University labs keep asking our dealers for a small humanoid that really runs, so they can try their own gait and balance code on it. Today they share one adult-size machine that needs a crew, or they make do with toys. I'd like us to build a child-size running biped with a head and two arms. The hands don't have to grip. We'd make 200 a year and sell through the dealers, whose technicians must be able to change a failed joint with hand tools.

It can be up to 1.3 m tall and should weigh 30 kg with its battery, so two people can lift it. I want 2.5 steps a second with the knees coming up properly, and a landing of 1,000 N on one foot, about three times its weight. Each arm should hold 1 kg at its end, straight out. It runs on 48 V like the labs' bench supplies, for half an hour a charge, and the battery changes without tools. That battery has to ship under UN 38.3. The robot hangs from the labs' gantries on two hooks, 10 mm thick. It will fall on its chest, and that mustn't reach the electronics. Dry floors only. A stop button on its back has to cut the drives even if one contact or switch fails, while the computer stays on so the log survives.

Parts and labour should stay under 14,000 euros, so a dealer can sell it at about 35,000. We have lathes, a press brake, welding, printers, three- and five-axis mills and an electronics bench. Outside we can use foundries, moulders, gear cutters, laser cutters, extruders, platers, rubber shops and board houses.

---

**What a running step asks of the knee**

I start with the leg: thigh 210 mm, shank 262 mm, ankle 45 mm above the ground. With straight legs the robot then stands 1,182 mm tall.

The hard case is 1,000 N on one foot with the knee bent. At 60 degrees, with the hip above the ankle, the knee lies 116 mm off the line of force, so it must hold 116 N m. For speed, I let the knee fold from 28 to 100 degrees and open again within one 0.4 s step. That is 360 degrees/s on average and about 565 at the peak of a sine.

Five axes a leg (hip yaw, roll and pitch, knee, ankle) and four an arm make 18. A sideways ankle axis would help it stand still, but it adds two drives to the price and puts mass at the foot, where it costs most. I leave it out. Hip roll and foot placement must do the sideways balancing.

**Eighteen drives at this price**

Strain-wave gears would be compact, but they dislike landing shocks, and eighteen of them weigh heavily on 14,000 euros. I take two-stage planetary gears behind frameless motors. In the largest drive, 110 mm across, the motor gives 2.4 N m, so the output is 2.4 × 25 × 0.9 = 54 N m rated and 150 N m peak, at 3,400 × 6 / 25 = 816 degrees/s. At 50:1 it would reach only 408 degrees/s, which is too slow, and a landing would meet four times the reflected rotor inertia.

Hip pitch and knee use this drive. Hip yaw and roll use an 85 mm motor (31 N m rated, 87 peak), the ankle a 68 mm drive (16 and 45), the arms a 58 mm one (8 and 22). All share one construction: turned aluminium housing, crossed roller output bearing, driver board under the rear cap. The roll drive gets a 50 × 80 mm output bearing instead of 40 × 65, because the whole leg overhangs it. A 3 mm rod runs from the output flange back through the hollow sun gears to the board, so every joint knows its angle at power-up. There are no holding brakes, which saves mass and money; without power the robot sags. It could come down on whoever has just pressed the stop button, so each driver board must short its motor's windings, from charge that it has stored, when the 48 V goes. The boards in the model can't do this yet. It would slow the legs' folding, but a robot stopped in mid-stride still topples, so the manual must keep it on slack gantry hooks whenever someone is near enough to be hit. How slowly the legs fold, and whether the ears bear the catch, has to be tested on the gantry before its release.

**Keeping weight out of the shank**

The obvious place for the knee drive is the knee. Its motor, gears and output bearing alone weigh 1.2 kg, and at 210 mm they would add 1.2 × 0.21² = 0.05 kg m² to what the hip swings. So I put it on the hip axis, outboard of the thigh, with the pitch drive inboard. A belt on a 60 mm pulley would pull 150 / 0.03 = 5 kN and need a tensioner. A parallelogram needs only a 38 mm crank and a link inside the thigh.

The crank points 25 degrees behind the shank, so its lever is the same 16 mm at both ends of the 0 to 130 degree travel. Full torque there would put 9.3 kN in the link. The controller tapers it to 98 N m over the last 15 degrees at each end, which holds the link to 6.1 kN. The link bows 15 mm to pass the crank's hub. Its section there is 16 × 10 mm, so bending and pull add up to about 250 MPa at that force. That is too much for aluminium in fatigue, so this link is 42CrMo4 at 36 HRC, fluted below the bend to save weight.

The ankle drive sits on the shank, 66 mm below the knee. A 29 mm crank and a 200 mm link work a 42 mm lever on the foot. Near level this multiplies torque by about 1.45, so 45 N m becomes 65 N m, and more toward both ends of travel. A 1,000 N landing is therefore held up to 65 mm ahead of a level ankle. The shoe reaches 115 mm ahead, so a hard forefoot landing gives before it holds. A stronger drive would put more mass on the shank, so the whole foot must end 60 mm ahead of the ankle instead, and 60 mm behind it, where the heel now reaches 65: 1,000 N × 0.06 m = 60 N m. That is only 5 N m below what the ankle should hold if its gears reach the assumed 90% efficiency, so the drive's peak torque has to be measured. The shorter foot costs push-off and room to balance. The model doesn't have it yet, and it holds up the release: how the robot stands and rolls over so short a sole as the hip swings has to be worked out first.

Both cranks have a stub that runs in a bush in the limb's inner half. Without it the link force would overhang the drive's bearing.

At the hip the roll drive lies behind the joint. I lean the yaw axis 30 degrees forward, which lifts the roll drive's flange by 86 × sin 30 = 43 mm, away from a thigh that swings 40 degrees back.

**Limbs, frame and skin at 200 a year**

Thigh and shank are each two hollow halves in 7075, milled from plate, dowelled and screwed together. Castings would need tooling for each hand of each half, and their bearing seats would still be milled. The shape must suit the mill: pockets open at the split face, and the crowned outside is cut second, in soft jaws. Walls are about 3 mm, thinning to about 2 mm under the crown.

The trunk is a frame of 8 mm 6061 side plates and deck, a top plate that carries the head, and a 2 mm sheet tray in front. A milled waist block joins it to the pelvis.

Chest, back, face, skull and shoes are moulded in ABS. The body's seam runs through the shoulder axis, so each shell has half of each shoulder hole and the moulds need no slides there. Arm and elbow covers are handed; four moulds for 200 shots a year each don't pay, so these are printed in PA12, as is the collar.

**Power, falls and leads**

A bought 48 V, 7.5 Ah pack slides in from the back. Two 100 V transistor switches in series feed the drives, each held on by its own contact of the stop button. The computer's converter sits ahead of them. When the pack takes no charge, braking energy goes into a 1.5 ohm resistor under the top plate: 57 / 1.5 = 38 A.

For falls on the chest, two 7075 bows bridge the power board, 25.5 mm clear of the tray. They take the blow through rubber buffers and carry it into the side plates. A fan draws air up through the open belly.

Each limb has one chain of short leads, 48 V and CAN together, from drive to drive. They hang in loops at hips and knees, held by P-clips and by anchors on the drives' caps.

**Building it and getting back in**

Drives are built on the bench. Pelvis and waist come first, then each hip outward, the thigh halves, and the closed shank with its foot. The shank's tongue enters the thigh with 1 mm to spare on each side; bearings and knee pin follow from outside. Frame, arms, head and shells come last.

For service the battery comes out first, then the back shell, then the chest. Drives unscrew with hex keys, but magnets and stator are bonded, so a technician changes a whole drive. The hip pitch and knee drives mean opening the thigh, and the ankle drive the shank.

**Check against the brief**

- Height 1.3 m: met, 1,182 mm.
- Mass 30 kg: missed. My link-by-link estimate is about 34.5 kg, mostly because of catalogue motors and gears. Lighter ones would have to be made for us, so I ask the buyer: will about 17 kg for each of two people do?
- 2.5 steps a second: the knee is fast enough at 816 against 565 degrees/s; the gait is to be tested. To spare the pack, the computer holds the robot to 36 A rms, so not all drives give rated power at once.
- 1,000 N landing: the knee holds it at 60 degrees. Missed at the ankle for a forefoot landing on a level foot. With the foot under the body's middle, 96 mm inside the hip, the roll drive needs 1,000 × 0.096 × cos 30 = 83 N m. Its 87 assumes the same 90% efficiency, so this peak too must be measured before release. The yaw bracket, at an estimated 195 MPa by a screw hole, is to be tested.
- 1 kg at arm's end: not shown yet. 1 kg at 395 mm is 3.9 N m; the 2.2 kg arm, taken at the elbow's 174 mm, adds 3.8. The shoulder is rated at 8, but the 0.3 N m left over hangs on an estimated mass and the gears' efficiency. The arm has to be weighed, and the drive's steady torque measured, before I can call it met.
- 48 V: met, with a 48 V pack and 48 V motors. Half an hour: to be tested; 360 Wh allows 720 W on average.
- Battery change: met, with two thumb screws and a plug. UN 38.3: to be confirmed by the pack's certificate.
- Gantry: met, with 17 mm holes in ears on the side plates. The ears sit at the back, so the robot hangs leaning forward.
- Chest fall: to be tested.
- Dry floors: this is all it suits, with its belly open.
- Stop: two contacts and two switches in series meet it on paper; to be tested.
- Joint change with hand tools: met, as hex keys undo every drive and the limb halves over it.
- Price: not costed; parts and labour must be added up against the 14,000 euros before release. Planetary gears, one drive construction, no ankle roll and printed handed covers serve it.

design.py (build123d, millimetres) builds the pieces and their assembly, and ends with product, the parts list, where each made piece names the folder of its shop programs. Its other words: bodies: what moves as one, the first standing still; joins: how the copies of a body hold; joints: a tree, each at 0 in the pose drawn; loops: pins that close a linkage; couples: gears, screws, belts and cables; order: each copy with the way it comes from, and how far; show: about six seconds of the product at work; yearly: how many are made in a year; spec: the ratings, loads, sizes and flows of such a product; drives: what moves each axis; tools: tool points with their payload; balances: it walks, flies, swims or balances; harnesses: wires and cables with their ends, holds and runs, cut to length. Part 1 of 4:

FILE: design.py
"""A 1.18 m running humanoid with 18 driven axes. It faces -y; its left side is +x."""
import functools
import math
from bisect import bisect
from itertools import accumulate
from types import SimpleNamespace

from build123d import *


# ---- Skeleton
HIP_X, HIP_Z, HIP_TILT = 96, 507, 30  # hip centre; the yaw axis leans forward
YAW_DROP, YAW_BEHIND = 101, 58  # from the yaw flange down to the roll axis, and back from the hip centre
ROLL_BEHIND, PITCH_OUT = 86, 10  # from the hip centre to the roll flange and to the pitch flange
THIGH, SHANK, ANKLE_HEIGHT = 210, 262, 45
SHOULDER_X, SHOULDER_Y, SHOULDER_Z = 175, -10, 915
SHOULDER_REACH, ELBOW_REACH = 39, 56  # from a flange to the next axis
ARM_OFFSET, ARM_HALF, UPPER_ARM, FOREARM = 23, 30, 174, 221
RANGES = {"hip yaw": (-45, 45), "hip roll": (-25, 25), "hip pitch": (-40, 110), "knee": (0, 130), "ankle": (-45, 30),
          "shoulder pitch": (-150, 150), "shoulder roll": (-10, 130), "arm twist": (-90, 90), "elbow": (0, 130)}  # from the upright stance
POSE = {1: dict(zip(RANGES, (0, -4, 14, 27, 13, 0, 16, 0, 5))), -1: dict(zip(RANGES, (5, -8, 24, 49, 28, 0, 24, 0, 5)))}
SIDES = {1: "left", -1: "right"}

# ---- Screws and fits: cap screws are class 12.9 and button screws 10.9, and every metric screw has a locking patch
PITCHES = {2: 0.4, 2.5: 0.45, 3: 0.5, 4: 0.7, 5: 0.8, 6: 1}
CLEAR = {2: 2.2, 2.5: 2.7, 3: 3.4, 4: 4.5, 5: 5.5, 6: 6.6}
SINK = {2: 4.3, 2.5: 5, 3: 6, 4: 7.5, 5: 9.5, 6: 11}
CAP_HEADS = {2: (3.8, 1.5), 2.5: (4.5, 2), 3: (5.5, 2.5), 4: (7, 3), 5: (8.5, 4), 6: (10, 5)}  # ISO 4762: head, key
BUTTON_HEADS = {3: (5.7, 2), 4: (7.6, 2.5), 6: (10.5, 4)}  # ISO 7380
LENGTHS = (5, 6, 8, 10, 12, 14, 16, 18, 20, 25, 30)
SLIP, BOND, TIGHT, SNUG, JOURNAL, PILOT = 0.04, 0.05, 0.02, 0.012, 0.008, 2.3  # on diameter; ball bearings sit tight in N7 and slide on g5; pilot hole of a 2.9 tapping screw
PRESSED = {3: 2.98, 4: 3.98, 5: 4.98, 6: 5.98, 8: 7.97, 12: 11.97}  # undersize reamers for h6 pins
DOWEL_DEEP, DOWEL_SLOT = 7, 0.6  # depth of dowel holes; the second dowel of a pair slides into a slot that is this much longer than wide
BUSH_OVER, SEAL_OVER, SEAL_LIP = 0.04, 0.2, 0.4  # oversize of bushes and seals, undersize of a seal's lip
TAKE_UP, LEAD_IN, FORK_PLAY = 0.2, 0.4, 0.3  # gap that keeps a part from bottoming before its neighbour is clamped; chamfer at a bore's mouth; beside a link's eye

# ---- Drives: z runs from the output face back into the drive
NOSE_START, RING_START, RACE_START, SEAL_WIDTH, PIN_PROUD = 1, 2, 5.5, 4, 3.5
BOARD, UNDER_BOARD, CAP_TOP, EFFICIENCY = 1.6, 3, 1.6, 0.9  # pegs and solder tails stand 1.6 out of the board, and so end 1.4 above the winding
CORD, CORD_ROOM = 1.8, 1.45  # a silicone cord in the cap presses the board on the housing; boards of 1.44 to 1.76 squeeze it by 11 to 28%
FET_PITCH, FET_HIGH, HEAT_BOSS, GAP_PAD, PAD_ROOM = 7.6, 1, (14, 7), (15, 8, 2), 1.5  # each pair of a 110 drive's transistors sheds its heat through a gap pad into a boss of the cap
HOUSING_WALL, HOUSING_RIM = 2.5, 8  # round the stator; length of the thick end that takes the cap's screws
ROD, ROD_MAGNET, MAGNET_GAP = 3, 2, 2  # a rod brings the output's angle back to the board; its magnet's length; from the magnets to the board
POLES, POLE_RING = 20, (16, 24, 2)  # the rotor's encoder ring has as many poles as the motor: bore, outside, thickness
MICRO_FIT = SimpleNamespace(wide=13, high=7.4, pitch=15, plug=8, bundle=4.3, cap=12, screw=16)  # an arm's 2 x 3 socket: its body, from one to the next, how far the plug stands out, the lead, the cap's height and screws
XT60 = SimpleNamespace(wide=15.5, high=8.4, pitch=18, plug=14, bundle=6, cap=13, screw=18)  # the same for a leg's power socket
GH = SimpleNamespace(wide=5.75, high=4.25, beside=12.5)  # the CAN socket beside each XT60
SOCKET_OUT, LATCH, BOOT, BOOT_WALL = 5, 1.5, (-2.5, 4.5), 2  # from the window's sill: out to the sockets' mouths, which keeps their tails off the encoder ring; room for the latches; the boot's ends
ANCHOR, TIE_OUT = 2, 14  # the plate that leads are tied to; from a plug's back to the tie
BEARINGS = {"686": (6, 13, 5, 8.2), "6800": (10, 19, 5, 12.9)}  # bore, outside, width, inner ring
WAVE, WAVE_FREE = 0.15, 0.9  # wave washer that preloads them: strip, free height


def gear_head(**sizes):
    g = SimpleNamespace(sizes=sizes, **sizes)
    g.back = RACE_START + g.width  # behind the output bearing
    g.joint = g.back + g.lug  # where front cover and housing meet
    g.floor = g.joint + g.gears  # behind the gears
    g.shoulder = g.floor + g.wall
    g.boss = g.floor + g.span  # behind the rotor bearings
    g.coils = g.shoulder + 2.5
    g.stages = [g.joint + step for step in g.steps]
    return g


def drive_size(head, **sizes):
    k = SimpleNamespace(head=head, sizes=sizes, **sizes)
    k.iron = head.coils + (k.coils - k.stack) / 2  # where the laminations begin
    k.end = head.coils + k.coils + UNDER_BOARD  # the housing's rear face
    k.length = k.end + k.socket.cap
    k.board = k.stator + 3
    k.rated, k.peak = [math.floor(torque * head.ratio * EFFICIENCY) for torque in (k.torque, k.most)]
    k.speed = 6 * k.rpm // head.ratio  # degrees a second at rated torque
    k.plugs = [-k.socket.pitch / 2, k.socket.pitch / 2] if k.sockets > 1 else [round((XT60.wide - GH.wide) / 4 - GH.beside / 2)]
    k.can = [x + way * GH.beside for x, way in zip(k.plugs, (-1, 1)[-k.sockets:])] if k.socket is XT60 else []
    k.window = k.sockets * k.socket.pitch + (8 * len(k.can) or 2)
    k.sill = math.floor(math.sqrt((k.stator / 2) ** 2 - (k.window / 2 - 1) ** 2))  # from the axis to where the window's sides leave the cap's bore
    k.mouth = k.sill + SOCKET_OUT
    k.tie = k.mouth + k.socket.plug + TIE_OUT
    k.boot = f"Socket boot {k.window}"
    return k


LARGE_BAYS = (0, 45, 135, 180, 225, 315)  # between the mounting screws, where the housing is drilled out
LARGE = gear_head(name="Large", bore=40, race=65, width=10, rollers=52, roller=3.8, kn=10.6, seal=(50, 58), nose=70, seat=11, d=88, circle=79, m=4, count=8, first=22.5, depth=10,
                  out_circle=31, out_m=5, out_depth=11, draw_m=4, draw=20, pin=5, lid_m=3, ring=70, teeth=62, sun=15.5, lug=2, gears=18, steps=(0.5, 2.5, 10.5, 12.5, 17.5), wall=2, span=19.5,
                  bearing="6800", stub=7, stub_length=7, ratio=25, lead=1.8, cap_m=2.5, caps=(0, 45, 90, 135, 180, 225, 315), relief=(6.2, [a + turn for a in LARGE_BAYS for turn in (-11, 0, 11)]),
                  grams=dict(outer=92.7, inner=67.3, ring=150, carrier=215, sun=20, seal=4))
HIP = gear_head(**LARGE.sizes | dict(name="Hip", bore=50, race=80, width=13, rollers=64, roller=5, kn=20.9, seal=(60, 72), nose=84, seat=14, d=102, circle=93, depth=11, out_circle=38, draw_m=5, draw=20, pin=6,
                                     relief=(12.5, [a + turn for a in LARGE_BAYS for turn in (-9.5, 9.5)]), grams=dict(outer=157, inner=113, ring=166, carrier=228, sun=20, seal=6)))  # the whole leg overhangs the roll drive's bearing
SMALL = gear_head(name="Small", bore=25, race=41, width=8, rollers=32.7, roller=3, kn=3.83, seal=(30, 37), nose=44, seat=9.5, d=58, circle=52, m=3, count=6, first=0, depth=8,
                  out_circle=20, out_m=3, out_depth=8, draw_m=2.5, draw=16, pin=3, lid_m=2, ring=45, teeth=39, sun=7.8, lug=1.5, gears=13, steps=(0.5, 2, 8, 9.5, 12.5), wall=1.5, span=12,
                  bearing="686", stub=5, stub_length=4.5, ratio=36, lead=1.2, cap_m=2, caps=(90, 210, 330), relief=(3.8, [a for a in range(0, 360, 15) if a % 60 and a % 90]),
                  grams=dict(outer=29, inner=21, ring=43, carrier=64, sun=3, seal=2))
D110 = drive_size(LARGE, d=110, stator=100, stack=15, coils=27, gap=75, rotor=62, rim=2.5, slots=24, torque=2.4, amps=22.2, grams=(507, 177), most=6.7, rpm=3400, socket=XT60, sockets=2)  # wound in two parallel paths
D96 = drive_size(LARGE, d=96, stator=85, stack=13, coils=24, gap=63, rotor=51, rim=2.2, slots=18, torque=1.4, amps=9.2, grams=(334, 120), most=3.9, rpm=2400, socket=XT60, sockets=2)
D68 = drive_size(SMALL, d=68, stator=60, stack=10, coils=19, gap=43, rotor=33, rim=1.8, slots=18, torque=0.5, amps=5.5, grams=(139, 54), most=1.4, rpm=4000, socket=XT60, sockets=1)
D58 = drive_size(SMALL, d=58, stator=50, stack=8, coils=16, gap=35, rotor=26, rim=1.6, slots=18, torque=0.25, amps=3.4, grams=(84, 32), most=0.7, rpm=5000, socket=MICRO_FIT, sockets=2)
ROLL = drive_size(HIP, **D96.sizes)  # the yaw drive's motor behind the hip's gear head
AIR_GAP, WEB_GAP, SENSOR_LEAD = 0.6, 0.6, 0.6

# ---- Hips
PELVIS_LOBE, PELVIS_TOP, WAIST_WIDTH = 50, 16, 40
WAIST_FOOT, WAIST_SCREWS, WAIST_DOWELS = (-14, 42), [(x, y) for x in (-13, 13) for y in (-4, 34)], [(0, -4), (0, 34)]
WAIST_HEAD, DECK_SCREWS, DECK_DOWELS = (-44, 34), [(x, y) for x in (-13, 13) for y in (-34, 26)], [(0, -34), (0, 26)]
YAW_RING, ROLL_RING, ROLL_PLATE, HIP_FLANGE = 53, 62, 16, 11
ROLL_GROOVE = (51.5, 13, 170, 4.5)  # lightens the half of the roll link's ring that lies away from its root: radius, width, angle, depth
PELVIS_POCKET = (-13, 4, 13, 26, 6.5)  # under the waist block, between its screws
YAW_FLANGE, YAW_WEB, YAW_ROOT, YAW_HEEL = 16, 34, 8, 4  # the yaw bracket's flange, half width, inside radius, and what its corner adds behind

# ---- Legs: drawn in the leg's mid-plane, u backward and v upward; the left leg's outside is +x
LEG = Plane.YZ
THIGH_INNER, KNEE_FACE = 18, 9  # from the mid-plane to the pitch flange and to the knee drive's flange
HIP_ROUND, KNEE_ROUND, HAM = (0, 0, 65), (0, -THIGH, 25), (36, 92 - THIGH, 14)
THIGH_OUTLINE = [HIP_ROUND, KNEE_ROUND, (56, 36 - THIGH, -38), HAM]  # the hollow behind the knee clears the ankle drive
THIGH_OUTSIDE = [(-240, 26), (-180, 29), (-125, 32), (-85, 38), (-40, 48), (10, 52), (70, 52)]  # v, half width
THIGH_INSIDE = [(-240, 26), (-145, 31), (-50, 38), (70, 42)]
THIGH_STEP, THIGH_EDGE, THIGH_WALL, THIGH_GRIP, THIGH_BORE = -50, 5, 3, 17, 2 * HIP_ROUND[2] - 6
THIGH_POCKETS, FLOOR = [(-57, -82, -103, -113), (-117, -141, -158, -186)], 2  # top, terraces and bottom of each pocket; the wall that they leave under the crown
THIGH_POSTS, THIGH_DOWELS = [(-8, -89), (-7, -166)], [(-52, -42), (-21, -190)]
THIGH_CLIP, CLIP_WALL = -100, 10  # the ankle lead's clip sits above the knee's fold; what the outer half's back wall gains there for its screw
WEB_FACE, WEB_TAPER, WEB_CONE, WEB_FILLET = KNEE_FACE + 1, 2.5, (LARGE.seal[0], 102), 3  # the leg hangs on the inner half's web: its inside, from the mid-plane; how much it thins, between which diameters; radius at the rim
RIM_CIRCLE, RIM_TURNS, RIM_BOSS, RIM_BLEND, RIM_GRIP = 116, (15, 65, 115, 165), 4.5, 6.5, 16  # screws that join the halves round the hip, and their bosses
KNEE_BEARING = SimpleNamespace(bore=12, d=22, inner=10, outer=7, ball=18)  # GE 12 spherical plain bearing
KNEE_SEAT, KNEE_HEAD, KNEE_SPACER = KNEE_BEARING.d + 0.03, (21, 4), (18, 1.5)
KNEE_CRANK, KNEE_LEVER, KNEE_EYE, KNEE_LINK, KNEE_BOW, TONGUE = 38, 25, 12, 10, 15, 12  # radius, angle behind the shank, pin, the link's thickness and bow, half width
KNEE_STOP, STOP_FACE = 3, 6  # this many degrees past straight, a heel on the shank's tongue meets the end of the thigh's slot, which lies this high above the knee
LINK_FLUTE, LINK_WEB = [(13.2, -55, 4.4), (4.6, -150, 2.7)], 3.5  # a flute in each side makes the knee link an I-beam below its bend
ANKLE_DRIVE, ANKLE_FACE, FOOT_IN = (-8, -66), 2, 5
ANKLE_CRANK, ANKLE_LINK, FOOT_LEVER, ANKLE_EYE, ANKLE_PIN, LUG = 29, 200, 42, 8, 10, 8  # the foot gets 1.5 times the drive's torque when level, and 2.2 times when raised; pins, half width
CRANKS = {"knee": SimpleNamespace(head=LARGE, radius=KNEE_CRANK, thick=2 * KNEE_FACE, neck=22.4, pin=KNEE_EYE, link=KNEE_LINK, length=THIGH, stub=20),
          "ankle": SimpleNamespace(head=SMALL, radius=ANKLE_CRANK, thick=2 * (ANKLE_FACE + FOOT_IN), neck=13.6, pin=ANKLE_EYE, link=ANKLE_EYE, length=ANKLE_LINK, stub=16)}
STUB_OUT, IDLER = 8.5, 8  # each crank's stub runs in a bush of this length in the limb's inner half
LINK_PIN_ENDS, ANKLE_PIN_ENDS, PIN_FLOOR = (-12, 10), (-20.5, 9.5), 2  # tapped pins, each drawn to a floor in the outer shank by a screw
SHIN, ANKLE_ROUND, CALF = (-21, -125, 30), (0, -SHANK, 15), (*ANKLE_DRIVE, 34)
SHANK_OUTLINE = [(-40, -38, 10), SHIN, ANKLE_ROUND, CALF]
SHANK_OUTSIDE = [(-285, 13), (-200, 19), (-130, 24), (-70, 29), (-20, 30)]
SHANK_INSIDE = [(-285, 20), (-200, 25), (-130, 31), (-70, 36), (-20, 35)]
SHANK_EDGE, SHANK_GRIP, SHIN_SLOT, CALF_CAP = 5, 12, 14, 33.5
SHANK_POCKETS = [(-106, -127, -144, -160), (-166, -187, -203, -218)]
CRANK_ROOM = [(*ANKLE_DRIVE, 26), (-23.4, -41.4, 9), (-11, -66, 35.4), (-21, -92, 9.2)]
SHANK_SCREWS, SHANK_DOWELS = [(-42, -37), (17, -103), (14, -163), (8, -224)], [(5, -101), (-4, -224)]
SOLE, SOLE_HOLE, FOOT_PLATE, SHOE_WALL = 6, 7, 5, 2
FOOT_POCKETS, FOOT_FLOOR = [(x, y, x + 17, y + 32, 6.5) for x in (-29, 12) for y in (-50, -11)], 2  # beside the lug, which stiffens the plate there
SHOE = [(-39, 39, -115, 65, 2.8), (-30, 38, -113, 64, 2.8), (-21, 36, -104, 60, 2.8), (-12, 32, -84, 51, 3), (-4, 25, -56, 38, 4)]  # z, half width, toe, heel, fullness
SHOE_SCREWS = [(0, -82), (-19, 42), (19, 42)]

# ---- Arms
ARM_RING, ARM_FLANGE, ARM_PLATE, JOINT_CAP = 32, 6, 7, (54, 1)
SHOULDER_DISC, ELBOW_DISC, CUFF = 33, 30, (42, 49)
TWIST_DROP = UPPER_ARM - ELBOW_REACH
ARM_COVER = [(-116, -10, 56, -37, 33, 3), (-80, -10, 57, -37, 34, 3.3), (-40, -10, 57, -37, 35, 3.6), (-15, -10, 54, -37, 34, 3.6), (3, -10, 47, -37, 32, 3.6), (13, -10, 39, -37, 29, 3.6)]
ARM_COVER_HOLLOW, ARM_COVER_EDGE = [(-22, 52, 30), (-6, 48, 28)], 33  # top, floor and back of each step; where its front wall ends beside the drive
ARM_COVER_SCREWS = [(41, -12), (41, -28)]
ARM_GUARD = (3, 20)  # wall of the guard on the inner side of the twist drive, and where it begins
ELBOW_BALL, ELBOW_CUFF_END, ELBOW_COVER_SCREWS = 38, 14, [(-9, 42), (9, 42)]
ELBOW_HOLLOW = (-14, 23, 14, 49, 11)  # in the cuff of the elbow's cover
FOREARM_ROOT, FOREARM_TIP, BALL, BALL_NECK = 27, 15, 45, 29
FOREARM_SPIGOT, FOREARM_CIRCLE, FOREARM_BORES = 19, 25, ((16, 85), (10, 128))  # it is drilled hollow from the elbow: diameter, depth

# ---- Catalogue units: standoff, fan, stop button, power button and grommet
SPACER_M = 4  # both threads, major diameter
SPACER_PITCH = 0.7  # thread pitch
SPACER_L = 40  # length of the hexagon, the height that it gives
SPACER_STUD = 8  # stud length
SPACER_AF = 7  # width across flats
SPACER_DEPTH = 8  # female thread depth
FAN_S = 50  # side of the square frame
FAN_T = 10  # depth of the frame
FAN_P = 40  # pitch of the four screw holes
FAN_HOLE = 4.3  # screw hole
FAN_FL = 5  # thickness of each of the two flanges
FAN_BORE = 47.2  # air duct's inner diameter
FAN_HUB = 25  # rotor hub's diameter
FAN_BLADES = 7  # blades
FAN_ARMS = 3  # struts that hold the motor
FAN_ARM = 2  # depth of the struts
FAN_WIRE = 1.2  # lead's outer diameter
STOP_D = 16  # threaded body in the hole
STOP_COLLAR = 20  # collar diameter
STOP_COLLAR_H = 5  # collar height
STOP_HEAD = 30  # mushroom head diameter
STOP_HEAD_H = 14  # head height
STOP_RISE = 27  # head's top above the panel, without a key
STOP_TRAVEL = 4  # travel to the latch
STOP_KEY_D = 0  # lock barrel in the head, 0 for twist release
STOP_PANEL = 2  # panel thickness that it is drawn for
STOP_MAX_PANEL = 3.5  # thickest panel
STOP_NUT = 20  # fixing ring diameter
STOP_NUT_H = 4  # fixing ring height
STOP_DEEP = 28  # depth behind the panel's front, without solder tabs
STOP_BLOCK_W = 8.8  # width of one contact block
STOP_BLOCK_L = 17.8  # length of the contact blocks
STOP_BLOCKS = 2  # contact blocks side by side
STOP_SCREW = 0  # head of a terminal screw, turned from behind (0: solder tabs)
STOP_TERM_W = 2.8  # solder tab's width (0: screw terminals)
STOP_TERM_T = 0.5  # solder tab's thickness
STOP_TERM_L = 6  # solder tab's length
PUSH_BARREL = 16  # barrel thread, major diameter
PUSH_HEAD = 18  # head diameter
PUSH_HEAD_H = 2  # head height
PUSH_BUTTON = 12  # button diameter
PUSH_RAISE = 0.3  # how far the button stands above the head
PUSH_TRAVEL = 2.5  # button travel
PUSH_THREAD_L = 15  # threaded length behind the panel's front
PUSH_DEPTH = 26  # depth behind the panel's front, without the tabs
PUSH_PITCH = 4  # from tab to tab
PUSH_TABS = [[-PUSH_PITCH, 0], [0, 0], [PUSH_PITCH, 0]]  # tabs' places, x and y: common, normally open, and normally closed, which stays free
PUSH_TAB_L = 7  # tab length
PUSH_NUT = 18  # nut across flats
PUSH_PANEL = 2  # panel thickness for which the nut is drawn
PUSH_RING = []  # diameter of the light ring, on lit sizes
RUBBER_HOLE = 20  # hole in the panel
RUBBER_T = 2  # panel thickness
RUBBER_BORE = 15  # bore, for the cable
RUBBER_OD = 25  # flange diameter
RUBBER_F = 2  # flange thickness, each side
RUBBER_H = 6  # height over all
RUBBER_SKIN = 0  # skin that closes the bore at the outer face, 0 if open

# ---- Torso and head: z, half width, front, back, fullness
TORSO = [(646, 88, -86, 64, 4), (652, 103, -95, 73, 4), (668, 115, -100, 79, 4), (700, 118, -102, 80, 4), (780, 119, -103, 80, 4), (835, 121, -101, 80, 4), (868, 128, -100, 80, 3.8),
         (905, 134, -96, 78, 3.4), (932, 132, -89, 70, 3.2), (950, 122, -79, 60, 3.2), (962, 102, -69, 50, 3), (969, 80, -63, 44, 2.7), (977, 58, -57, 38, 2.3),
         (988, 46, -53, 33, 2), (1060, 38, -45, 25, 2)]
NECK_TOP, NECK_HOLE, NECK_FLARE = 1012, 44.5, (4, 12)  # the collar ends inside the head, in a hole of this radius, whose sides flare 4 in 12 to blunt its edge
HEAD = [(987, 30, -70, 10, 2.2), (998, 43, -79, 30, 2.2), (1018, 55, -86, 46, 2.3), (1060, 66, -92, 62, 2.4), (1100, 70, -93, 68, 2.4), (1130, 67, -88, 65, 2.4),
        (1150, 57, -76, 54, 2.4), (1163, 41, -58, 36, 2.3), (1169, 24, -38, 16, 2.1), (1172, 6, -17, -5, 2)]
SHELL, WELL_FLOOR, SEAM, SEAM_GAP = 2, 2.5, SHOULDER_Y, 0.3
LEAN, PIN_LEAN, RIB_LEAN = [math.tan(math.radians(angle)) for angle in (1.5, 0.6, 0.5)]  # draft of moulded walls, bosses and ribs
CORNER, ROOT, RIB_BLEND, LAND = SHELL / 2, 0.6, 1.5, 1.5  # inside radii between walls, at the roots of ribs and under screw heads, and from rib to boss; the blunt edge at belly and chin
INSERT_BOSS, BOSS_REACH = (5, 8.5, 9), 50  # for an M4 insert: hole, outside, straight length; every boss meets its wall within this length
NAPE, GATE_TAB = SEAM + NECK_HOLE, (5, 1000.5)  # the skull's gate is cut off a tab under the nape: width and lower end
SHUT_OFF = 5  # the moulds' steps lean by this angle, and so do the shoulder holes where they meet the seam
NECK_DIP = (16, 1)  # within this distance of the seam the neckline dips by this much, so that the mould shuts at 3 degrees
NECKLINE = [(-42, 943, 18), (42, 943, 18), (88, 971, 0), (160, 1070, 0), (-160, 1070, 0), (-88, 971, 0)]
SKIRT = [(-20, 600, 0), (100, 600, 0), (100, 690, 0), (38, 709, -16), (0, 709, 10), (-20, 720, 0)]  # y, z: the back shell's lower edge clears the yaw drives
SOCKET, SOCKET_CIRCLE = 71, 65
FRAME_IN, FRAME_OUT, FRAME_FRONT, FRAME_BACK = 92, 100, -52, 45
DECK_Z, DECK_TOP, TOP_Z, TOP_PLATE, TOP_BELLY, TRAY, CAGE = 722, 730, 951, 4, 4, 2, 1.5
TOP_POCKETS = [(x, -30, x + 24, 10, 7) for x in (-86, 62)]  # in the top plate's belly, near its ends
FRAME_MID = (FRAME_IN + FRAME_OUT) / 2
SIDE_SCREWS, SIDE_DOWELS, TOP_SCREWS, TRAY_SCREWS, BACK_SCREWS = (-40, -4, 32), (-31, 24), (-29, 9), (748, 836, 890), (752, 826)
CHEST_X, CHEST_RIB, CHEST_RIB_TOP = 84, 1, 895  # where the chest's bosses and upright ribs stand on the tray; a rib's edge
CHEST_BOSSES = [(x, z) for x in (-CHEST_X, CHEST_X) for z in (775, 868)]
BOW_Z, BOW_THICK, BOW_FOOT, BOW_SPAN, BOW_CLEAR, BOW_DEEP = TRAY_SCREWS[:2], 8, 10, 154, 25.5, 15  # two bows take a fall on the chest past the power board: the opening under them, and their depth over it
BOW_FLUTE = (120, 7, 3)  # along each side of a bow's span: length, width, and the web that is left
BUFFER = (80, BOW_THICK, 4)  # rubber on each bow, just behind the chest
COLLAR_SCREWS, NECK_SCREWS = [(-56, SEAM), (56, SEAM)], [(x, SEAM + y) for x in (-6, 6) for y in (-14, 14)]
NECK_POST, NECK_FOOT, HEAD_SCREWS = (22, 12, 1094), 40, (1045, 1085)
HEAD_RIB, HEAD_RIB_REACH, HEAD_RIB_TOP = 2, 66, 1168.8
HEAD_SEAT = NECK_POST[1] / 2 + HEAD_RIB
FACE_BOSS = HEAD_SEAT + SPACER_L - SEAM
PACK, PACK_BACK, PACK_SCREWS, PACK_SOCKET = (150, 111, 100), 73, (-55, 55), (28, 58)
CAGE_Y, CAGE_SCREWS, CAGE_TOP = (-38, 45), [(x, y) for x in (-85, 85) for y in (-22, 16)], DECK_TOP + PACK[2] + 3.5 + CAGE
CAGE_WINDOW = (16, 8)  # rim and corner radius
PACK_PAD = (80, 70, 5)  # foam that holds the pack down, squeezed by 30%
COMPUTER, COMPUTER_Y, COMPUTER_SCREWS = (110, 62, 22), 14, [(x, y) for x in (-48, 48) for y in (-24, 24)]
POWER_BOARD, POWER_Z, POWER_SCREWS, STANDOFF = (148, 108), 790, [(x, y) for x in (-69, 69) for y in (-31, 31)], 10
CAMERA, CAMERA_Z, CAMERA_SCREWS, CAMERA_SPACER, CAMERA_SLOT = (90, 20, 15), 942, [(-22.5, 0), (22.5, 0)], 4, (92, 15)
RESISTOR, RESISTOR_BASE, RESISTOR_SCREWS, RESISTOR_TAGS = (65, 27, 24), (47.5, 3.7), [(x, y) for x in (-17.5, 17.5) for y in (-18.5, 18.5)], 44  # size HS100, under the top plate
THERMOSTAT, THERMOSTAT_TAB, THERMOSTAT_AT, THERMOSTAT_PINS = (10, 12, 4.5), 1.3, (-42, -16), 22  # TO-220 case beside it
IMU, IMU_AT, IMU_SCREWS = (24, 24, 9), (-34, 4), [(0, -16), (0, 16)]
PANEL, PANEL_Y, PANEL_Z, BUTTON_X, BUTTON_HOLE = (156, 58), 72, 882, 54, 16.2
FAN_SCREWS = [(x * FAN_P / 2, y * FAN_P / 2) for x in (-1, 1) for y in (-1, 1)]
ROLL_PLUGS, PITCH_PLUGS, SHOULDER_PLUGS, ELBOW_PLUGS, ARM_LEAD_EXIT = 135, 225, 120, 120, (117, 49, 858)  # where the sockets look
POWER_SOCKETS = {"J4": (58, 3), "J5": (-58, 3), "J6": (24, 8), "J7": (-38, 4)}  # Micro-Fit 3.0 along the upper edge: x, pins in a row
POWER_PLUGS = {"J2": (50, -1), "J3": (-50, -1), "J9": (-16, 1)}  # XT60 for the legs and the brake: x, lower or upper edge
PACK_PLUG_X, IMU_PLUG_X = 14, -26
PEGS, PEG_BEHIND = {3: [0], 4: [-2.35, 2.35], 8: [-8.35, 8.35]}, 4.6  # Micro-Fit 3.0 sockets: pegs by pins in a row, and behind the mouth
CLIP_BAND, CLIP_WIDTH, CLIP_REACH = 1.2, 10, 8  # nylon P-clip; the screw stands this far from the bundle's side
UP = (Align.CENTER, Align.CENTER, Align.MIN)


# ---- Sculpted bodies
def section(x, y0, y1, z0, z1, n, mid, slope, side):
    """The outline across X at x: y0 to y1 wide at height mid, z0 to z1 high. n: 2 an ellipse, 3 full, 6 nearly square; (above, below) if they differ. Both halves lean in from mid by slope, the draft."""
    y, half, edges = (y0 + y1) / 2, (y1 - y0) / 2, []
    for high, power in zip((z1 - mid, z0 - mid), n if isinstance(n, tuple) else (n, n)):
        if abs(high) < 1e-6:
            edges.append(Edge.make_line((x, y1, mid), (x, y0, mid)))
            continue
        lean = min(slope * abs(high), 0.6 * half)
        turns = [k * math.pi / 400 for k in range(401)]
        rise = [abs(math.sin(t)) ** (2 / power) if 0 < k < 400 else 0 for k, t in enumerate(turns)]
        fine = [Vector(x, y + (half - lean * r) * math.copysign(abs(math.cos(t)) ** (2 / power), math.cos(t)), mid + high * r) for t, r in zip(turns, rise)]
        run = [0, *accumulate((b - a).length for a, b in zip(fine, fine[1:]))]
        spots = [(bisect(run, s := run[-1] * k / 12) - 1, s) for k in range(1, 12)]
        points = [fine[0], *(fine[i] + (fine[i + 1] - fine[i]) * ((s - run[i]) / (run[i + 1] - run[i])) for i, s in spots), fine[-1]]
        ways = [Vector(0, -lean, way * high).normalized() * (run[-1] / 12) for way in (1, -1)]
        edges.append(Edge.make_spline(points, ways, parameters=list(range(13)), scale=False))
    return Wire([edges[side < 0], Edge.make_line((x, y0, mid), (x, y1, mid))] if side else edges)


def even(rows):
    """Rows at even steps, on curves that pass through the given ones and never overshoot them: a loft through uneven sections bulges."""
    flat = [(*r[:5], *(r[5] if isinstance(r[5], tuple) else (r[5], r[5])), r[6]) for r in rows]
    steps = [math.hypot(b[0] - a[0], max(abs(v - u) for u, v in zip(a[1:5], b[1:5]))) for a, b in zip(flat, flat[1:])]
    rates = [[(v - u) / h for u, v in zip(a, b)] for a, b, h in zip(flat, flat[1:], steps)]
    slopes = [rates[0], *([2 * p * q / (p + q) if p * q > 0 else 0 for p, q in zip(a, b)] for a, b in zip(rates, rates[1:])), rates[-1]]
    out, count = [], min(max(round(sum(steps) / 15), 20), 40)
    for i in range(count):
        s, k = i * sum(steps) / (count - 1), 0
        while k < len(steps) - 1 and s > steps[k]:
            s, k = s - steps[k], k + 1
        t, h = s / steps[k], steps[k]
        r = [(1 + 2 * t) * (1 - t) ** 2 * a + t * (1 - t) ** 2 * h * p + t * t * (3 - 2 * t) * b + t * t * (t - 1) * h * q for a, b, p, q in zip(flat[k], flat[k + 1], slopes[k], slopes[k + 1])]
        out.append((*r[:5], (r[5], r[6]), r[7]))
    return out


UPRIGHT = Plane((0, 0, 0), x_dir=(0, 0, 1), z_dir=(0, 1, 0))  # rows run up z; across is x, and "high" is y


def skin(rows, wall=0, side=0, lid=False, lean=0, floor=False):
    """A smooth upright solid through rows (z, x0, x1, y0, y1, fullness, seam). With wall: the room inside it, open at both ends unless it has a floor or a lid. side: only the back (1) or the front (-1). lean: draft from the seam."""
    if wall:
        near = [(rows[max(k - 1, 0)], rows[min(k + 1, len(rows) - 1)]) for k in range(len(rows))]
        leans = [[math.atan2((b[i] - a[i]) * (1 if i % 2 else -1), b[0] - a[0]) for i in range(1, 5)] for a, b in near]
        rows = [(r[0] - wall * math.sin(sum(t) / 4), *(r[i] + wall * math.cos(sum(t) / 4) * (1 if i % 2 else -1) for i in range(1, 5)), r[5], r[6] - side) for r, t in zip(rows, leans)]
        rows[0] = rows[0] if floor else (near[0][0][0] - 0.5, *rows[0][1:])
        rows[-1] = rows[-1] if lid else (near[-1][1][0] + 0.5, *rows[-1][1:])
    return Solid.make_loft([UPRIGHT * section(*r, lean, side) for r in even(rows)])


def centred(rows, seam):
    return [(z, -half, half, front, back, n, seam) for z, half, front, back, n in rows]


# ---- Sketches and features
def polar(d, angles):
    return [(d / 2 * math.cos(math.radians(a)), d / 2 * math.sin(math.radians(a))) for a in angles]


def facing(origin, way, down):
    """A plane whose z points that way and whose -y points down: for a drive, into its body and toward its sockets."""
    return Plane(origin, x_dir=Vector(way).cross(Vector(down)), z_dir=way)


def leftward(a, b):
    """The unit normal, toward the inside, of the tangent from circle a to circle b."""
    turn = math.atan2(b[1] - a[1], b[0] - a[0]) + math.acos((b[2] - a[2]) / math.dist(a[:2], b[:2]))
    return math.cos(turn), math.sin(turn)


def beside(a, b, v, gap):
    """The point at height v that lies gap inside the tangent from circle a to circle b."""
    nu, nv = leftward(a, b)
    return a[0] + (gap - a[2] - (v - a[1]) * nv) / nu, v


def belt(circles):
    """The face inside a belt laid anticlockwise round circles (u, v, radius); 0 is a sharp corner, a negative radius a hollow."""
    normals = [leftward(a, b) for a, b in zip(circles, circles[1:] + circles[:1])]
    on = lambda c, n: Vector(c[0] - c[2] * n[0], c[1] - c[2] * n[1])
    edges = []
    for k, c in enumerate(circles):
        come, go = (math.atan2(n[1], n[0]) for n in (normals[k - 1], normals[k]))
        half = come + ((go - come) % math.tau if c[2] > 0 else -((come - go) % math.tau)) / 2
        if c[2]:
            edges.append(Edge.make_three_point_arc(on(c, normals[k - 1]), on(c, (math.cos(half), math.sin(half))), on(c, normals[k])))
        edges.append(Edge.make_line(on(c, normals[k]), on(circles[(k + 1) % len(circles)], normals[k])))
    return Face(Wire(edges))


def panel(u0, v0, u1, v1, r=0):
    return belt([(u0 + r, v0 + r, r), (u1 - r, v0 + r, r), (u1 - r, v1 - r, r), (u0 + r, v1 - r, r)])


def hexagon(flats):
    return Face(Wire.make_polygon(polar(flats / math.cos(math.pi / 6), range(0, 360, 60))))


def slab(plane, face, start, end, mode=Mode.ADD):
    extrude(plane.offset(start) * face, end - start, dir=plane.z_dir, mode=mode)


def pocket(plane, face, start, end):
    slab(plane, face, start, end, Mode.SUBTRACT)


def posts(plane, spots, d, start, end, mode=Mode.ADD):
    with Locations(*[plane.location * Pos(u, v, min(start, end)) for u, v in spots]):
        Cylinder(d / 2, abs(end - start), align=UP, mode=mode)


def drill(plane, spots, d, start, end):
    posts(plane, spots, d, start, end, Mode.SUBTRACT)


def tap(plane, spots, m, start, end):
    """Blind threads, drilled 2.5 pitches deeper."""
    drill(plane, spots, m, start, end)
    drill(plane, spots, m - PITCHES[m], end, end + math.copysign(2.5 * PITCHES[m], end - start))


def sink(plane, spots, m, top, seat, end):
    """Counterbored clearance holes."""
    if top != seat:
        drill(plane, spots, SINK[m], top, seat)
    drill(plane, spots, CLEAR[m], seat, end)


def chamfered(corners):
    """A turned outline from corners (diameter, z) or (diameter, z, chamfer), as points (radius, z)."""
    points, out = [Vector(c[0] / 2, c[1]) for c in corners], []
    for k, (c, p) in enumerate(zip(corners, points)):
        ends = [p + (q - p).normalized() * c[2] for q in (points[k - 1], points[(k + 1) % len(points)])] if len(c) > 2 else [p]
        out += [(round(q.X, 4), round(q.Y, 4)) for q in ends]
    return out


def spin(profile, plane=Plane.XY, mode=Mode.ADD):
    revolve(plane * (Plane.XZ * Face(Wire.make_polygon(profile))), Axis(plane.origin, plane.z_dir), mode=mode)


def bore(plane, spots, d, start, end, both=False, lead=LEAD_IN):
    """Fitted holes with a lead-in at their start, or at both ends."""
    step = math.copysign(lead, end - start)
    far = [(d, end - step), (d + 2 * lead, end)] if both else [(d, end)]
    for spot in spots:
        spin(chamfered([(0, start), (d + 2 * lead, start), (d, start + step), *far, (0, end)]), Plane(plane.location * Pos(*spot)), Mode.SUBTRACT)


def tube(inside, outside, start, end):
    return chamfered([(inside, start), (outside, start), (outside, end), (inside, end)])


def dowel_seats(plane, dowels, d, start, end):
    """A round hole that locates, and a slot that points at it and only clocks, so that the dowels' distance may scatter."""
    hole, slot = map(Vector, dowels)
    along = (slot - hole).normalized() * DOWEL_SLOT / 2
    drill(plane, dowels[:1], d, start, end)
    pocket(plane, belt([(at.X, at.Y, d / 2) for at in (slot - along, slot + along)]), start, end)


def drafted(plane, face, start, end, mode=Mode.ADD):
    """A slab that widens from start to end."""
    size, middle, more = face.bounding_box().size, face.bounding_box().center(), 2 * LEAN * abs(end - start)
    u, v = more / size.X, more / size.Y
    wider = face.outer_wire().transform_geometry(Matrix([[1 + u, 0, 0, -u * middle.X], [0, 1 + v, 0, -v * middle.Y], [0, 0, 1, 0]]))
    add(Solid.make_loft([plane.offset(start) * face.outer_wire(), plane.offset(end) * wider], ruled=True), mode=mode)


def cones(plane, spots, d, start, end, mode):
    with Locations(*[plane.location * Pos(u, v, start) for u, v in spots]):
        Cone(d / 2, d / 2 + PIN_LEAN * (end - start), end - start, align=UP, mode=mode)


def cored(hole, straight):
    """The side of a boss's hole, from its mouth up."""
    return [(hole, 0), (hole, straight), (hole - 2 * (BOSS_REACH - straight) * PIN_LEAN, BOSS_REACH)]


def boss(plane, hole, d, straight):
    """Takes a cored screw boss, which runs up to the wall, out of the room inside a shell."""
    spin(chamfered([(d, 0), (d + 2 * BOSS_REACH * PIN_LEAN, BOSS_REACH), *cored(hole, straight)[::-1]]), plane, Mode.SUBTRACT)


def hollowed(outside, inside):
    with BuildPart(mode=Mode.PRIVATE) as shell:
        add(outside)
        add(inside, mode=Mode.SUBTRACT)
    return shell.part


XY, AXIS = Plane.XY, [(0, 0)]
FRONT = Plane.XZ  # u is x, v is z, and it looks toward -y
REAR = facing((0, 0, 0), (0, 1, 0), (0, 0, -1))


# ---- Drives
def mount_spots(g):
    return polar(g.circle, [g.first + 360 * k / g.count for k in range(g.count)])


def lid_spots(g):
    return polar(g.circle, (90, 270))


def out_spots(g, angles=range(0, 360, 60)):
    return polar(g.out_circle, angles)


def pin_spots(g):
    return polar(g.out_circle, (90, 210, 330))


def draw_spots(g):
    return polar(g.out_circle, (30, 150, 270))


def draw_seat(g):
    return g.draw_m + 0.3


def draw_end(g):
    return g.stages[2] - 2


def cap_spots(k):
    return polar((k.d + k.stator) / 2, k.head.caps)


def lead_spots(k):
    """Three phase leads, then the two of the winding's thermistor."""
    return polar((k.stator + k.gap) / 2, (50, 90, 130, 172, 180))


def mount_seat(g):
    """Where the heads of a drive's screws bear. Counterbores would notch the ring that the whole leg hangs on."""
    return 0 if g is HIP else RING_START + g.m + 0.2


def seat_for(case, g, start=RING_START):
    """Pilot bore and bolt circle for a drive's nose."""
    spin(chamfered([(0, start), (g.nose, start), (g.nose, g.seat - 0.4), (g.nose + 0.8, g.seat), (0, g.seat)]), case, Mode.SUBTRACT)
    sink(case, mount_spots(g), g.m, start, mount_seat(g), g.seat)


def bolt_to(out, g, grip, top=0, spots=None):
    """Holes of a link that lies on a drive's flange: screws with that grip, sunk from top, and the three pins."""
    spots = spots or out_spots(g)
    drill(out, spots, CLEAR[g.out_m], -grip, 0)
    if top:
        drill(out, spots, SINK[g.out_m], -top, -grip)
    drill(out, pin_spots(g), g.pin, -PIN_PROUD - 0.5, 0)


def turned(profile):
    with BuildPart() as piece:
        spin(profile)
    return piece.part


def housing_profile(k):
    g, barrel = k.head, k.stator + 2 * HOUSING_WALL
    swell = [(g.d, g.shoulder - 1), (barrel, g.shoulder - 1, 0.5), (barrel, k.end - HOUSING_RIM), (k.d, k.end - HOUSING_RIM, 1.5)] if k.d > g.d else []
    neck = [(g.d, g.joint + g.depth + 3), (k.d, g.joint + g.depth + 6)] if k.d < g.d else []
    return chamfered([(g.ring, g.joint, 0.4), (g.d, g.joint, 0.4), *swell, *neck, (k.d, k.end, 0.4), (k.stator + BOND, k.end, 0.3), (k.stator + BOND, k.iron), (k.stator - k.rim, k.iron),
                      (k.stator - k.rim, g.coils - 1), (g.ring - 4, g.coils - 1), (g.ring - 4, g.shoulder), (g.ring, g.shoulder)])


def housing_waist(k):
    """The groove that leaves a straight housing the same wall round its stator as the others have."""
    return tube(k.stator + 2 * HOUSING_WALL, k.d, k.head.floor, k.end - HOUSING_RIM - 1)


def make_housing(k):
    g = k.head
    with BuildPart() as housing:
        spin(housing_profile(k))
        tap(XY, mount_spots(g), g.m, g.joint, g.joint + g.depth)
        tap(XY, lid_spots(g), g.lid_m, g.joint, g.joint + 6)
        tap(XY, cap_spots(k), g.cap_m, k.end, k.length - k.socket.screw - 1)
        d, turns = g.relief  # lightening holes between the screws
        drill(XY, polar(g.ring + d + 2.8, turns), d, g.joint, g.joint + (g.gears - 2 if k.d > g.d else g.depth + 3))
        if k is ROLL or k is D58:
            spin(housing_waist(k), mode=Mode.SUBTRACT)
    return housing.part


def front_cover_profile(g):
    """It bears only on the output bearing's split ring, and presses it shut."""
    skirt, face = g.joint - 2 * TAKE_UP, g.back - TAKE_UP
    return chamfered([(g.seal[1], NOSE_START, 0.3), (g.nose - SLIP, NOSE_START, 0.5), (g.nose - SLIP, g.seat), (g.d, g.seat, 0.3), (g.d, skirt, 0.3), (g.circle + 2 + SLIP, skirt),
                      (g.circle + 2 + SLIP, face), (g.race, face, 0.3), (g.race, RACE_START), (g.seal[1], RACE_START)])


def make_front_cover(g):
    with BuildPart() as cover:
        spin(front_cover_profile(g))
        drill(XY, mount_spots(g), CLEAR[g.m], g.seat, g.joint)
        sink(XY, lid_spots(g), g.lid_m, g.seat, g.seat + g.lid_m + 0.1, g.joint)
    return cover.part


def flange_profile(g):
    end = g.back - TAKE_UP
    return chamfered([(ROD + BOND, 0), (g.seal[0], 0, 0.4), (g.seal[0], RACE_START, 0.3), (g.bore - SNUG, RACE_START), (g.bore - SNUG, end, 0.4), (ROD + BOND, end)])


def make_output_flange(g):
    """Three screws draw it on to the carrier's tight pins and clamp the bearing's inner ring. The encoder rod is bonded in its middle."""
    with BuildPart() as flange:
        spin(flange_profile(g))
        tap(XY, out_spots(g), g.out_m, 0, g.out_depth)
        drill(XY, pin_spots(g), PRESSED[g.pin], 0, g.back)
        sink(XY, draw_spots(g), g.draw_m, 0, draw_seat(g), g.back)
    return flange.part


def holder_profile(g):
    _, d, width, _ = BEARINGS[g.bearing]
    seat = d - SNUG
    return chamfered([(seat, g.floor, 0.3), (g.ring - SLIP, g.floor, 0.3), (g.ring - SLIP, g.shoulder, 0.3), (d + 5, g.shoulder), (d + 5, g.boss, 0.4), (seat, g.boss, 0.3),
                      (seat, g.boss - width), (d - 2, g.boss - width), (d - 2, g.floor + width), (seat, g.floor + width)])


def make_bearing_holder(g):
    return turned(holder_profile(g))


def ring_seat(k):
    return k.end - MAGNET_GAP - POLE_RING[2]


def bell_profile(k):
    g, seat, web, hub = k.head, ring_seat(k), k.head.boss + WEB_GAP, POLE_RING[0]
    return chamfered([(k.rotor - 4, k.iron - 1.5), (k.rotor + 3, k.iron - 1.5, 0.3), (k.rotor + 3, k.iron), (k.rotor - SLIP, k.iron), (k.rotor - SLIP, k.iron + k.stack, 0.4),
                      (hub + 4, k.iron + k.stack), (hub + 4, seat, 0.3), (hub - BOND, seat), (hub - BOND, seat + 1.5, 0.3), (g.stub - 0.2, seat + 1.5), (g.stub - 0.2, web), (k.rotor - 4, web)])


def make_rotor_bell(k):
    with BuildPart() as bell:
        spin(bell_profile(k))
        pocket(XY, hexagon(k.head.stub), k.head.boss, k.end)  # drives the sun shaft
        if k.head is LARGE:
            drill(XY, polar((k.rotor + POLE_RING[0]) / 2, range(0, 360, 60)), 10.5, k.head.boss, k.end)  # leaves six spokes
    return bell.part


def bridge_spots(k, pitch=FET_PITCH):
    """The middle of each phase's pair of transistors, below its lead."""
    return [(0.95 * x, y - pitch - 0.2) for x, y in lead_spots(k)[:3]]


def boss_face(k):
    return k.end + BOARD + FET_HIGH + PAD_ROOM


def cap_bore(k):
    return k.stator - 1


def cap_profile(k, ceiling):
    """Its rim seats on the housing; its shoulder bears on the board only through the cord."""
    shoulder = k.end + BOARD + CORD_ROOM
    return chamfered([(k.board + 0.2, k.end), (k.d, k.end, 0.3), (k.d, k.length, 0.3), (k.stator - 8, k.length), (k.stator - 9, k.length - 0.5), (0, k.length - 0.5),
                      (0, ceiling), (cap_bore(k), ceiling), (cap_bore(k), shoulder), (k.board + 0.2, shoulder)])


def latch_notch(k):
    """Where the cap's roof is open over the plugs: half width, and from the axis."""
    return k.window / 2 - BOOT_WALL, k.sill - LATCH


def make_rear_cap(k):
    (half, start), (long, wide), ceiling = latch_notch(k), HEAT_BOSS, k.length - CAP_TOP
    with BuildPart() as cap:
        spin(cap_profile(k, ceiling))
        for x, y in bridge_spots(k) if k is D110 else ():
            slab(XY, panel(x - long / 2, y - wide / 2, x + long / 2, y + wide / 2, 2), boss_face(k), ceiling)
        pocket(XY, panel(-k.window / 2, -k.d, k.window / 2, 0), k.end, ceiling)  # window for the sockets
        pocket(XY, panel(-half, -k.d, half, -start, 2.5), k.end, k.length)
        drill(XY, cap_spots(k), CLEAR[k.head.cap_m], k.end, k.length)
    return cap.part


def cord_arc(k):
    """Radius and angle of the cord, which lies inside the cap's screws and ends beside the window."""
    radius = (k.stator + 2 - CORD) / 2
    return radius, 360 - 2 * math.ceil(math.degrees(math.asin((k.window / 2 + 1.5) / radius)))


def make_clamp_cord(k):
    radius, angle = cord_arc(k)
    with BuildPart() as cord:  # drawn round, as it is before the cap squeezes it
        with BuildSketch(Plane(Rot(0, 0, 90 - angle / 2) * Plane.XZ.location)), Locations((radius, 0)):
            Circle(CORD / 2)
        revolve(axis=Axis.Z, revolution_arc=angle)
    return cord.part


def make_gap_pad():
    with BuildPart() as pad:
        Box(*GAP_PAD, align=UP)
    return pad.part


def make_socket_boot(k):
    """Stands on the board and shuts the cap's window round the sockets; drawn about the sill. The cap squeezes it."""
    half, (front, back), high = k.window / 2 + 0.1, BOOT, k.socket.cap - CAP_TOP - BOARD + 0.3
    with BuildPart() as boot:
        slab(XY, belt([(0.5 - half, front + 0.5, 0.5), (half - 0.5, front + 0.5, 0.5), (half, back, 0), (-half, back, 0)]), 0, high)
        pocket(XY, panel(BOOT_WALL - 0.5 - half, front, half + 0.5 - BOOT_WALL, LATCH - 0.5), 0, high)
        for socket, spots in ((k.socket, k.plugs), (GH, k.can)):
            for x in spots:
                pocket(XY, panel(x - socket.wide / 2, front, x + socket.wide / 2, back), 0, socket.high)
    return boot.part


def make_lead_anchor(k):
    """A loop under two of the cap's screws that reaches round the plugs, with a finger to tie each lead to."""
    (x, y), bar, tip = cap_spots(k)[-1], 5 - k.tie, -4 - k.tie
    side = k.window / 2 + 1 if k.socket is MICRO_FIT else abs(k.plugs[0]) + 11
    with BuildPart() as anchor:
        slab(XY, belt([(-x, y, 3.5), (-side, bar, 2.5), (side, bar, 2.5), (x, y, 3.5), (side - 4.5, bar + 6, -3.5), (4.5 - side, bar + 6, -3.5)]), 0, ANCHOR)
        for u in k.plugs:
            slab(XY, panel(u - 2, tip, u + 2, bar), 0, ANCHOR)
            slab(XY, belt([(u - 2, tip, 1.5), (u + 2, tip, 1.5)]), 0, ANCHOR)
        drill(XY, cap_spots(k)[-2:], CLEAR[k.head.cap_m] + 0.2, 0, ANCHOR)
    return anchor.part


def make_driver_board(k):
    with BuildPart() as board:
        Cylinder(k.board / 2, BOARD, align=UP)
        drill(XY, cap_spots(k), k.head.cap_m + 1.5, 0, BOARD)
        drill(XY, lead_spots(k)[:3], k.head.lead + 0.2, 0, BOARD)
        drill(XY, lead_spots(k)[3:], SENSOR_LEAD + 0.2, 0, BOARD)
        if k.socket is MICRO_FIT:
            drill(XY, [(x, PEG_BEHIND - k.mouth) for x in k.plugs], 3, 0, BOARD)
    return board.part


def rod_span(k):
    return 0.5, k.end - MAGNET_GAP - ROD_MAGNET


def make_encoder_rod(k):
    return turned(tube(0, ROD, *rod_span(k)))

def make_stator(k):
    g, wide, top = k.head, k.stator - 2 * k.rim, k.head.coils + k.coils
    with BuildPart() as stator:
        spin(chamfered([(k.gap + 2.6, g.coils, 1.2), (wide, g.coils, 1.2), (wide, k.iron), (k.stator, k.iron), (k.stator, k.iron + k.stack), (wide, k.iron + k.stack), (wide, top, 1.2),
                        (k.gap + 2.6, top, 1.2), (k.gap + 2.6, k.iron + k.stack), (k.gap, k.iron + k.stack), (k.gap, k.iron), (k.gap + 2.6, k.iron)]))
        with Locations((0, 0, k.iron)), PolarLocations(k.gap / 2, k.slots):
            Box(2, 1.2, k.stack, align=UP, mode=Mode.SUBTRACT)  # slot mouths
        posts(XY, lead_spots(k)[:3], g.lead, top, k.end + BOARD + 1)
        posts(XY, lead_spots(k)[3:], SENSOR_LEAD, top, k.end + BOARD + 1)
    return stator.part


def make_magnet_rotor(k):
    return turned(tube(k.rotor, k.gap - 2 * AIR_GAP, k.iron, k.iron + k.stack))


def make_ring_gear(g):
    lip, end = min(g.race - 5, g.teeth - 2), g.floor - TAKE_UP
    with BuildPart() as ring:
        spin(chamfered([(lip, g.back), (g.circle + 2, g.back, 0.3), (g.circle + 2, g.joint), (g.ring, g.joint), (g.ring, end, 0.4), (g.teeth, end), (g.teeth, g.joint), (lip, g.joint)]))
        drill(XY, AXIS, g.rollers + 3, g.back, g.back + 0.4)  # clears the bearing's inner ring
        drill(XY, mount_spots(g), g.m + 0.1, g.back, g.joint)
        drill(XY, lid_spots(g), CLEAR[g.lid_m] + 0.2, g.back, g.joint)
    return ring.part


def make_planet_carrier(g):
    plate, second, middle, first, end = g.stages
    planets, planet = polar((g.teeth + g.sun) / 2, (90, 210, 330)), (g.teeth - g.sun) / 2 - 0.4
    with BuildPart() as carrier:  # both stages as one solid
        posts(XY, pin_spots(g), g.pin - SLIP, -PIN_PROUD, 0.5)  # the pins' ends dowel the next link
        chamfer(carrier.edges().group_by(Axis.Z)[0], 0.4)
        posts(XY, pin_spots(g), g.pin, 0.5, g.back)
        posts(XY, AXIS, g.bore + 6, g.back, plate)
        posts(XY, AXIS, g.teeth - 3, plate, second)
        posts(XY, draw_spots(g), 2 * g.draw_m + 0.5, second, middle - 0.5)  # posts between the output stage's planets
        posts(XY, planets, planet, second, middle)
        posts(XY, AXIS, g.sun, second, middle)
        posts(XY, AXIS, g.teeth - 3, middle, first)
        posts(XY, [(u, -v) for u, v in planets], planet, first, end)
        drill(XY, draw_spots(g), g.draw_m, g.back, draw_end(g))
        drill(XY, AXIS, ROD + 0.6, g.back, first)  # the encoder rod runs free through both stages
    return carrier.part


def make_sun_shaft(g):
    shaft, hollow, web, start = BEARINGS[g.bearing][0] - JOURNAL, ROD + 0.6, g.boss + WEB_GAP, g.stages[3] + 0.3
    with BuildPart() as sun:
        slab(XY, hexagon(g.stub + TIGHT), web, web + g.stub_length)
        chamfer(sun.edges().group_by(Axis.Z)[-1], 0.4)
        spin(chamfered([(0, start), (g.sun, start), (g.sun, g.floor - 0.5), (shaft + 1.5, g.floor - 0.5), (shaft + 1.5, g.floor), (shaft, g.floor), (shaft, web), (0, web)]))
        drill(XY, AXIS, hollow, start, web + g.stub_length)
    return sun.part


def make_roller_ring(g, outer):
    """A ring of the output bearing: the V is the rollers' track, and the rollers are one ridge on the inner ring."""
    p, h, c = g.rollers / 2, g.roller * 0.707, g.width / 2
    track = [(p + 0.25, 0), (g.race / 2, 0), (g.race / 2, g.width), (p + 0.25, g.width), (p + 0.25, c + h), (p + 0.25 + h, c), (p + 0.25, c - h)]
    ridge = [(g.bore / 2, 0), (p - 0.25, 0), (p - 0.25, c - h), (p, c - h), (p + h, c), (p, c + h), (p - 0.25, c + h), (p - 0.25, g.width), (g.bore / 2, g.width)]
    with BuildPart() as ring:
        spin(track if outer else ridge)
        chamfer(ring.edges().filter_by(GeomType.CIRCLE).group_by(SortBy.RADIUS)[-1 if outer else 0], g.width * 0.05)
        spin(tube(g.race - 0.8, g.race + 0.8, c - g.width * 0.02, c + g.width * 0.02), mode=Mode.SUBTRACT)  # seam of the split ring
    return ring.part


def make_seal(g):
    inside, outside, start = g.seal[0] - SEAL_LIP, g.seal[1] + SEAL_OVER, NOSE_START + 0.2
    end = start + SEAL_WIDTH
    return turned(chamfered([(inside + 2, start), (outside, start), (outside, end, 0.3), (outside - 2, end), (outside - 2, start + 1.2), (inside + 3, start + 1.2), (inside + 1.5, end - 0.5), (inside, end - 0.5), (inside, end - 1.5)]))


# ---- Hips
PELVIS = Pos(0, 0, HIP_Z) * Rot(HIP_TILT, 0, 0) * Pos(0, YAW_BEHIND, YAW_DROP)
YAW_CASE = facing((HIP_X, 0, 0), (0, 0, 1), (-1, 0, 0))
ROLL_SCREWS = out_spots(HIP, (60, 120, 240, 300))


def held(offset, reach, turn=0):
    """The place of the drive that a bracket holds across its own axis; its sockets are turned from straight down."""
    return Plane(facing((0, offset, -reach), (0, 1, 0), (0, 0, -1)).location * Rot(0, 0, turn))


def make_pelvis():
    lobes = [(-HIP_X, 0), (HIP_X, 0)]
    with BuildPart() as pelvis:
        slab(XY, belt([(-HIP_X, 0, PELVIS_LOBE), (0, -100, -80), (HIP_X, 0, PELVIS_LOBE)]), RING_START, PELVIS_TOP)
        chamfer(pelvis.edges().group_by(Axis.Z)[0], 1.5)
        drill(XY, lobes, LARGE.d + 1, LARGE.seat, PELVIS_TOP)
        for x, y in lobes:
            seat_for(Plane((x, y, 0)), LARGE)
        pocket(XY, panel(*PELVIS_POCKET), RING_START + 3, PELVIS_TOP)
        sink(XY, WAIST_SCREWS, 6, RING_START, RING_START + 6, PELVIS_TOP)
        dowel_seats(XY, WAIST_DOWELS, 6, PELVIS_TOP, PELVIS_TOP - DOWEL_DEEP - 1)
        clip_holes("Pelvis", SIDES)
    return pelvis.part


def make_waist_block():
    toe, heel = [(PELVIS * Pos(0, y, PELVIS_TOP)).position for y in WAIST_FOOT]
    half = WAIST_WIDTH / 2
    with BuildPart() as block:
        slab(LEG, belt([(toe.Y, toe.Z, 0), (heel.Y, heel.Z, 0), (WAIST_HEAD[1], DECK_Z, 0), (WAIST_HEAD[0], DECK_Z, 0)]), -half, half)
        fillet(block.faces().sort_by(Axis.Y)[0].edges().filter_by(Axis.X, reverse=True), 3)  # the battery lead lies round this corner
        pocket(LEG, belt([(-17, 662, 7), (-10, 661, 7), (20, 696, 7), (13, 704, 7), (-20, 704, 7), (-26, 696, 7)]), -half, half)
        tap(Plane(PELVIS), WAIST_SCREWS, 6, PELVIS_TOP, PELVIS_TOP + 14)
        drill(Plane(PELVIS), WAIST_DOWELS, PRESSED[6], PELVIS_TOP, PELVIS_TOP + DOWEL_DEEP)
        tap(XY, DECK_SCREWS, 6, DECK_Z, DECK_Z - 13.5)
        drill(XY, DECK_DOWELS, PRESSED[6], DECK_Z, DECK_Z - DOWEL_DEEP)
        clip_holes("Waist block")
    return block.part


def bracket(g, offset, reach, flange, thick, web, ring):
    """An angle that lies on one drive's flange and holds the next drive across it."""
    near, far = offset + RING_START, offset + g.seat
    root, back = (near, far) if offset > 0 else (far, near)
    way = 1 if offset > 0 else -1
    slab(XY, belt([(0, 0, flange), (way * web, root, 0), (way * web, back, 0), (-way * web, back, 0), (-way * web, root, 0)]), -thick, 0)
    slab(FRONT, belt([(web, 0, 0), (-web, 0, 0), (-web - 10, -thick, -10), (0, -reach, ring), (web + 10, -thick, -10)]), -far, -near)
    seat_for(held(offset, reach), g)
    bolt_to(XY, g, thick)


def make_yaw_bracket():
    near = ROLL_BEHIND - YAW_BEHIND
    far = near + HIP.seat
    with BuildPart() as piece:
        slab(LEG, belt([(-30, 0, 0), (-30, -YAW_FLANGE, 0), (near - YAW_ROOT, -YAW_FLANGE - YAW_ROOT, -YAW_ROOT), (near, -200, 0), (far, -200, 0),
                        (far + 20, HIP.d / 2 + 1 - YAW_DROP, -20), (far + YAW_HEEL, -YAW_FLANGE, 0), (far + YAW_HEEL, 0, 0)]), -60, 60)
        slab(FRONT, belt([(YAW_WEB, 0, 0), (-YAW_WEB, 0, 0), (-YAW_WEB - 20, -30, -20), (0, -YAW_DROP, YAW_RING), (YAW_WEB + 20, -30, -20)]), -60, 60, Mode.INTERSECT)
        pocket(XY, panel(-60, -40, 60, near - YAW_ROOT) - belt([(0, 0, 25), (YAW_WEB, near - YAW_ROOT, 0), (-YAW_WEB, near - YAW_ROOT, 0)]), -YAW_FLANGE, 0)
        seat_for(held(near, YAW_DROP), HIP, 0)
        bolt_to(XY, LARGE, YAW_FLANGE)
        clip_holes("Yaw bracket", SIDES)
    return piece.part


def make_roll_link():
    half, case, (radius, wide, angle, deep) = ROLL_PLATE / 2, held(-PITCH_OUT, ROLL_BEHIND), ROLL_GROOVE
    with BuildPart() as link:
        slab(FRONT, belt([(24, 0, 0), (-24, 0, 0), (-34, -21, -10), (0, -ROLL_BEHIND, ROLL_RING), (34, -21, -10)]), -half, half)
        slab(XY, panel(-24, -25, 24, 25, 14), -HIP_FLANGE, 0)
        drill(case, AXIS, 2 * ROLL_RING - 7, LARGE.seat, RING_START + ROLL_PLATE)
        with BuildSketch(case.offset(LARGE.seat)):
            SlotArc(Edge.make_circle(radius, XY, 270 - angle / 2, 270 + angle / 2), wide)
        extrude(amount=-deep, mode=Mode.SUBTRACT)
        seat_for(case, LARGE)
        bolt_to(XY, HIP, HIP_FLANGE, spots=ROLL_SCREWS)
    return link.part


# ---- Legs
PITCH_FLANGE = facing((-THIGH_INNER, 0, 0), (-1, 0, 0), (0, 0, -1))
KNEE_CASE = facing((KNEE_FACE, 0, 0), (1, 0, 0), (0, 1, -1))
ANKLE_CASE = facing((ANKLE_FACE, *ANKLE_DRIVE), (1, 0, 0), (0, 1, 0))
KNEE_MIDDLE = TONGUE + KNEE_SPACER[1] + KNEE_BEARING.inner / 2
KNEE_SIDE = KNEE_MIDDLE + KNEE_BEARING.inner / 2
KNEE_PIVOT = polar(2 * KNEE_CRANK, [KNEE_LEVER - 90])[0]
KNEE_HEEL = [(*tuple(Vector(u, STOP_FACE - r).rotate(Axis.Z, KNEE_STOP))[:2], r) for u, r in ((-22, -3.5), (-26, 1))]  # the hollow at its root, and its tip
FOOT_PIVOT = (-FOOT_LEVER, 0)
THIGH_SCREWS = [beside(HIP_ROUND, KNEE_ROUND, v, 6) for v in (-53, -115)] + THIGH_POSTS
RIM_SCREWS = polar(RIM_CIRCLE, RIM_TURNS)


def foot_pivot_at(ankle):
    """From the ankle drive's axis, with the foot raised by that angle."""
    return Vector(0, -SHANK) - Vector(ANKLE_DRIVE) + Vector(polar(2 * FOOT_LEVER, [180 - ankle])[0])


def ankle_crank_angle(ankle):
    """How far the crank then points above straight ahead."""
    to = foot_pivot_at(ankle)
    return math.degrees(math.atan2(to.Y, -to.X) + math.acos((ANKLE_CRANK ** 2 + to.length ** 2 - ANKLE_LINK ** 2) / (2 * ANKLE_CRANK * to.length)))


def width_at(widths, v):
    return crown(widths).find_intersection_points(Axis((0, v, 0), (1, 0, 0)))[0].X


def crown(widths):
    return Edge.make_spline([Vector(w, v) for v, w in widths])
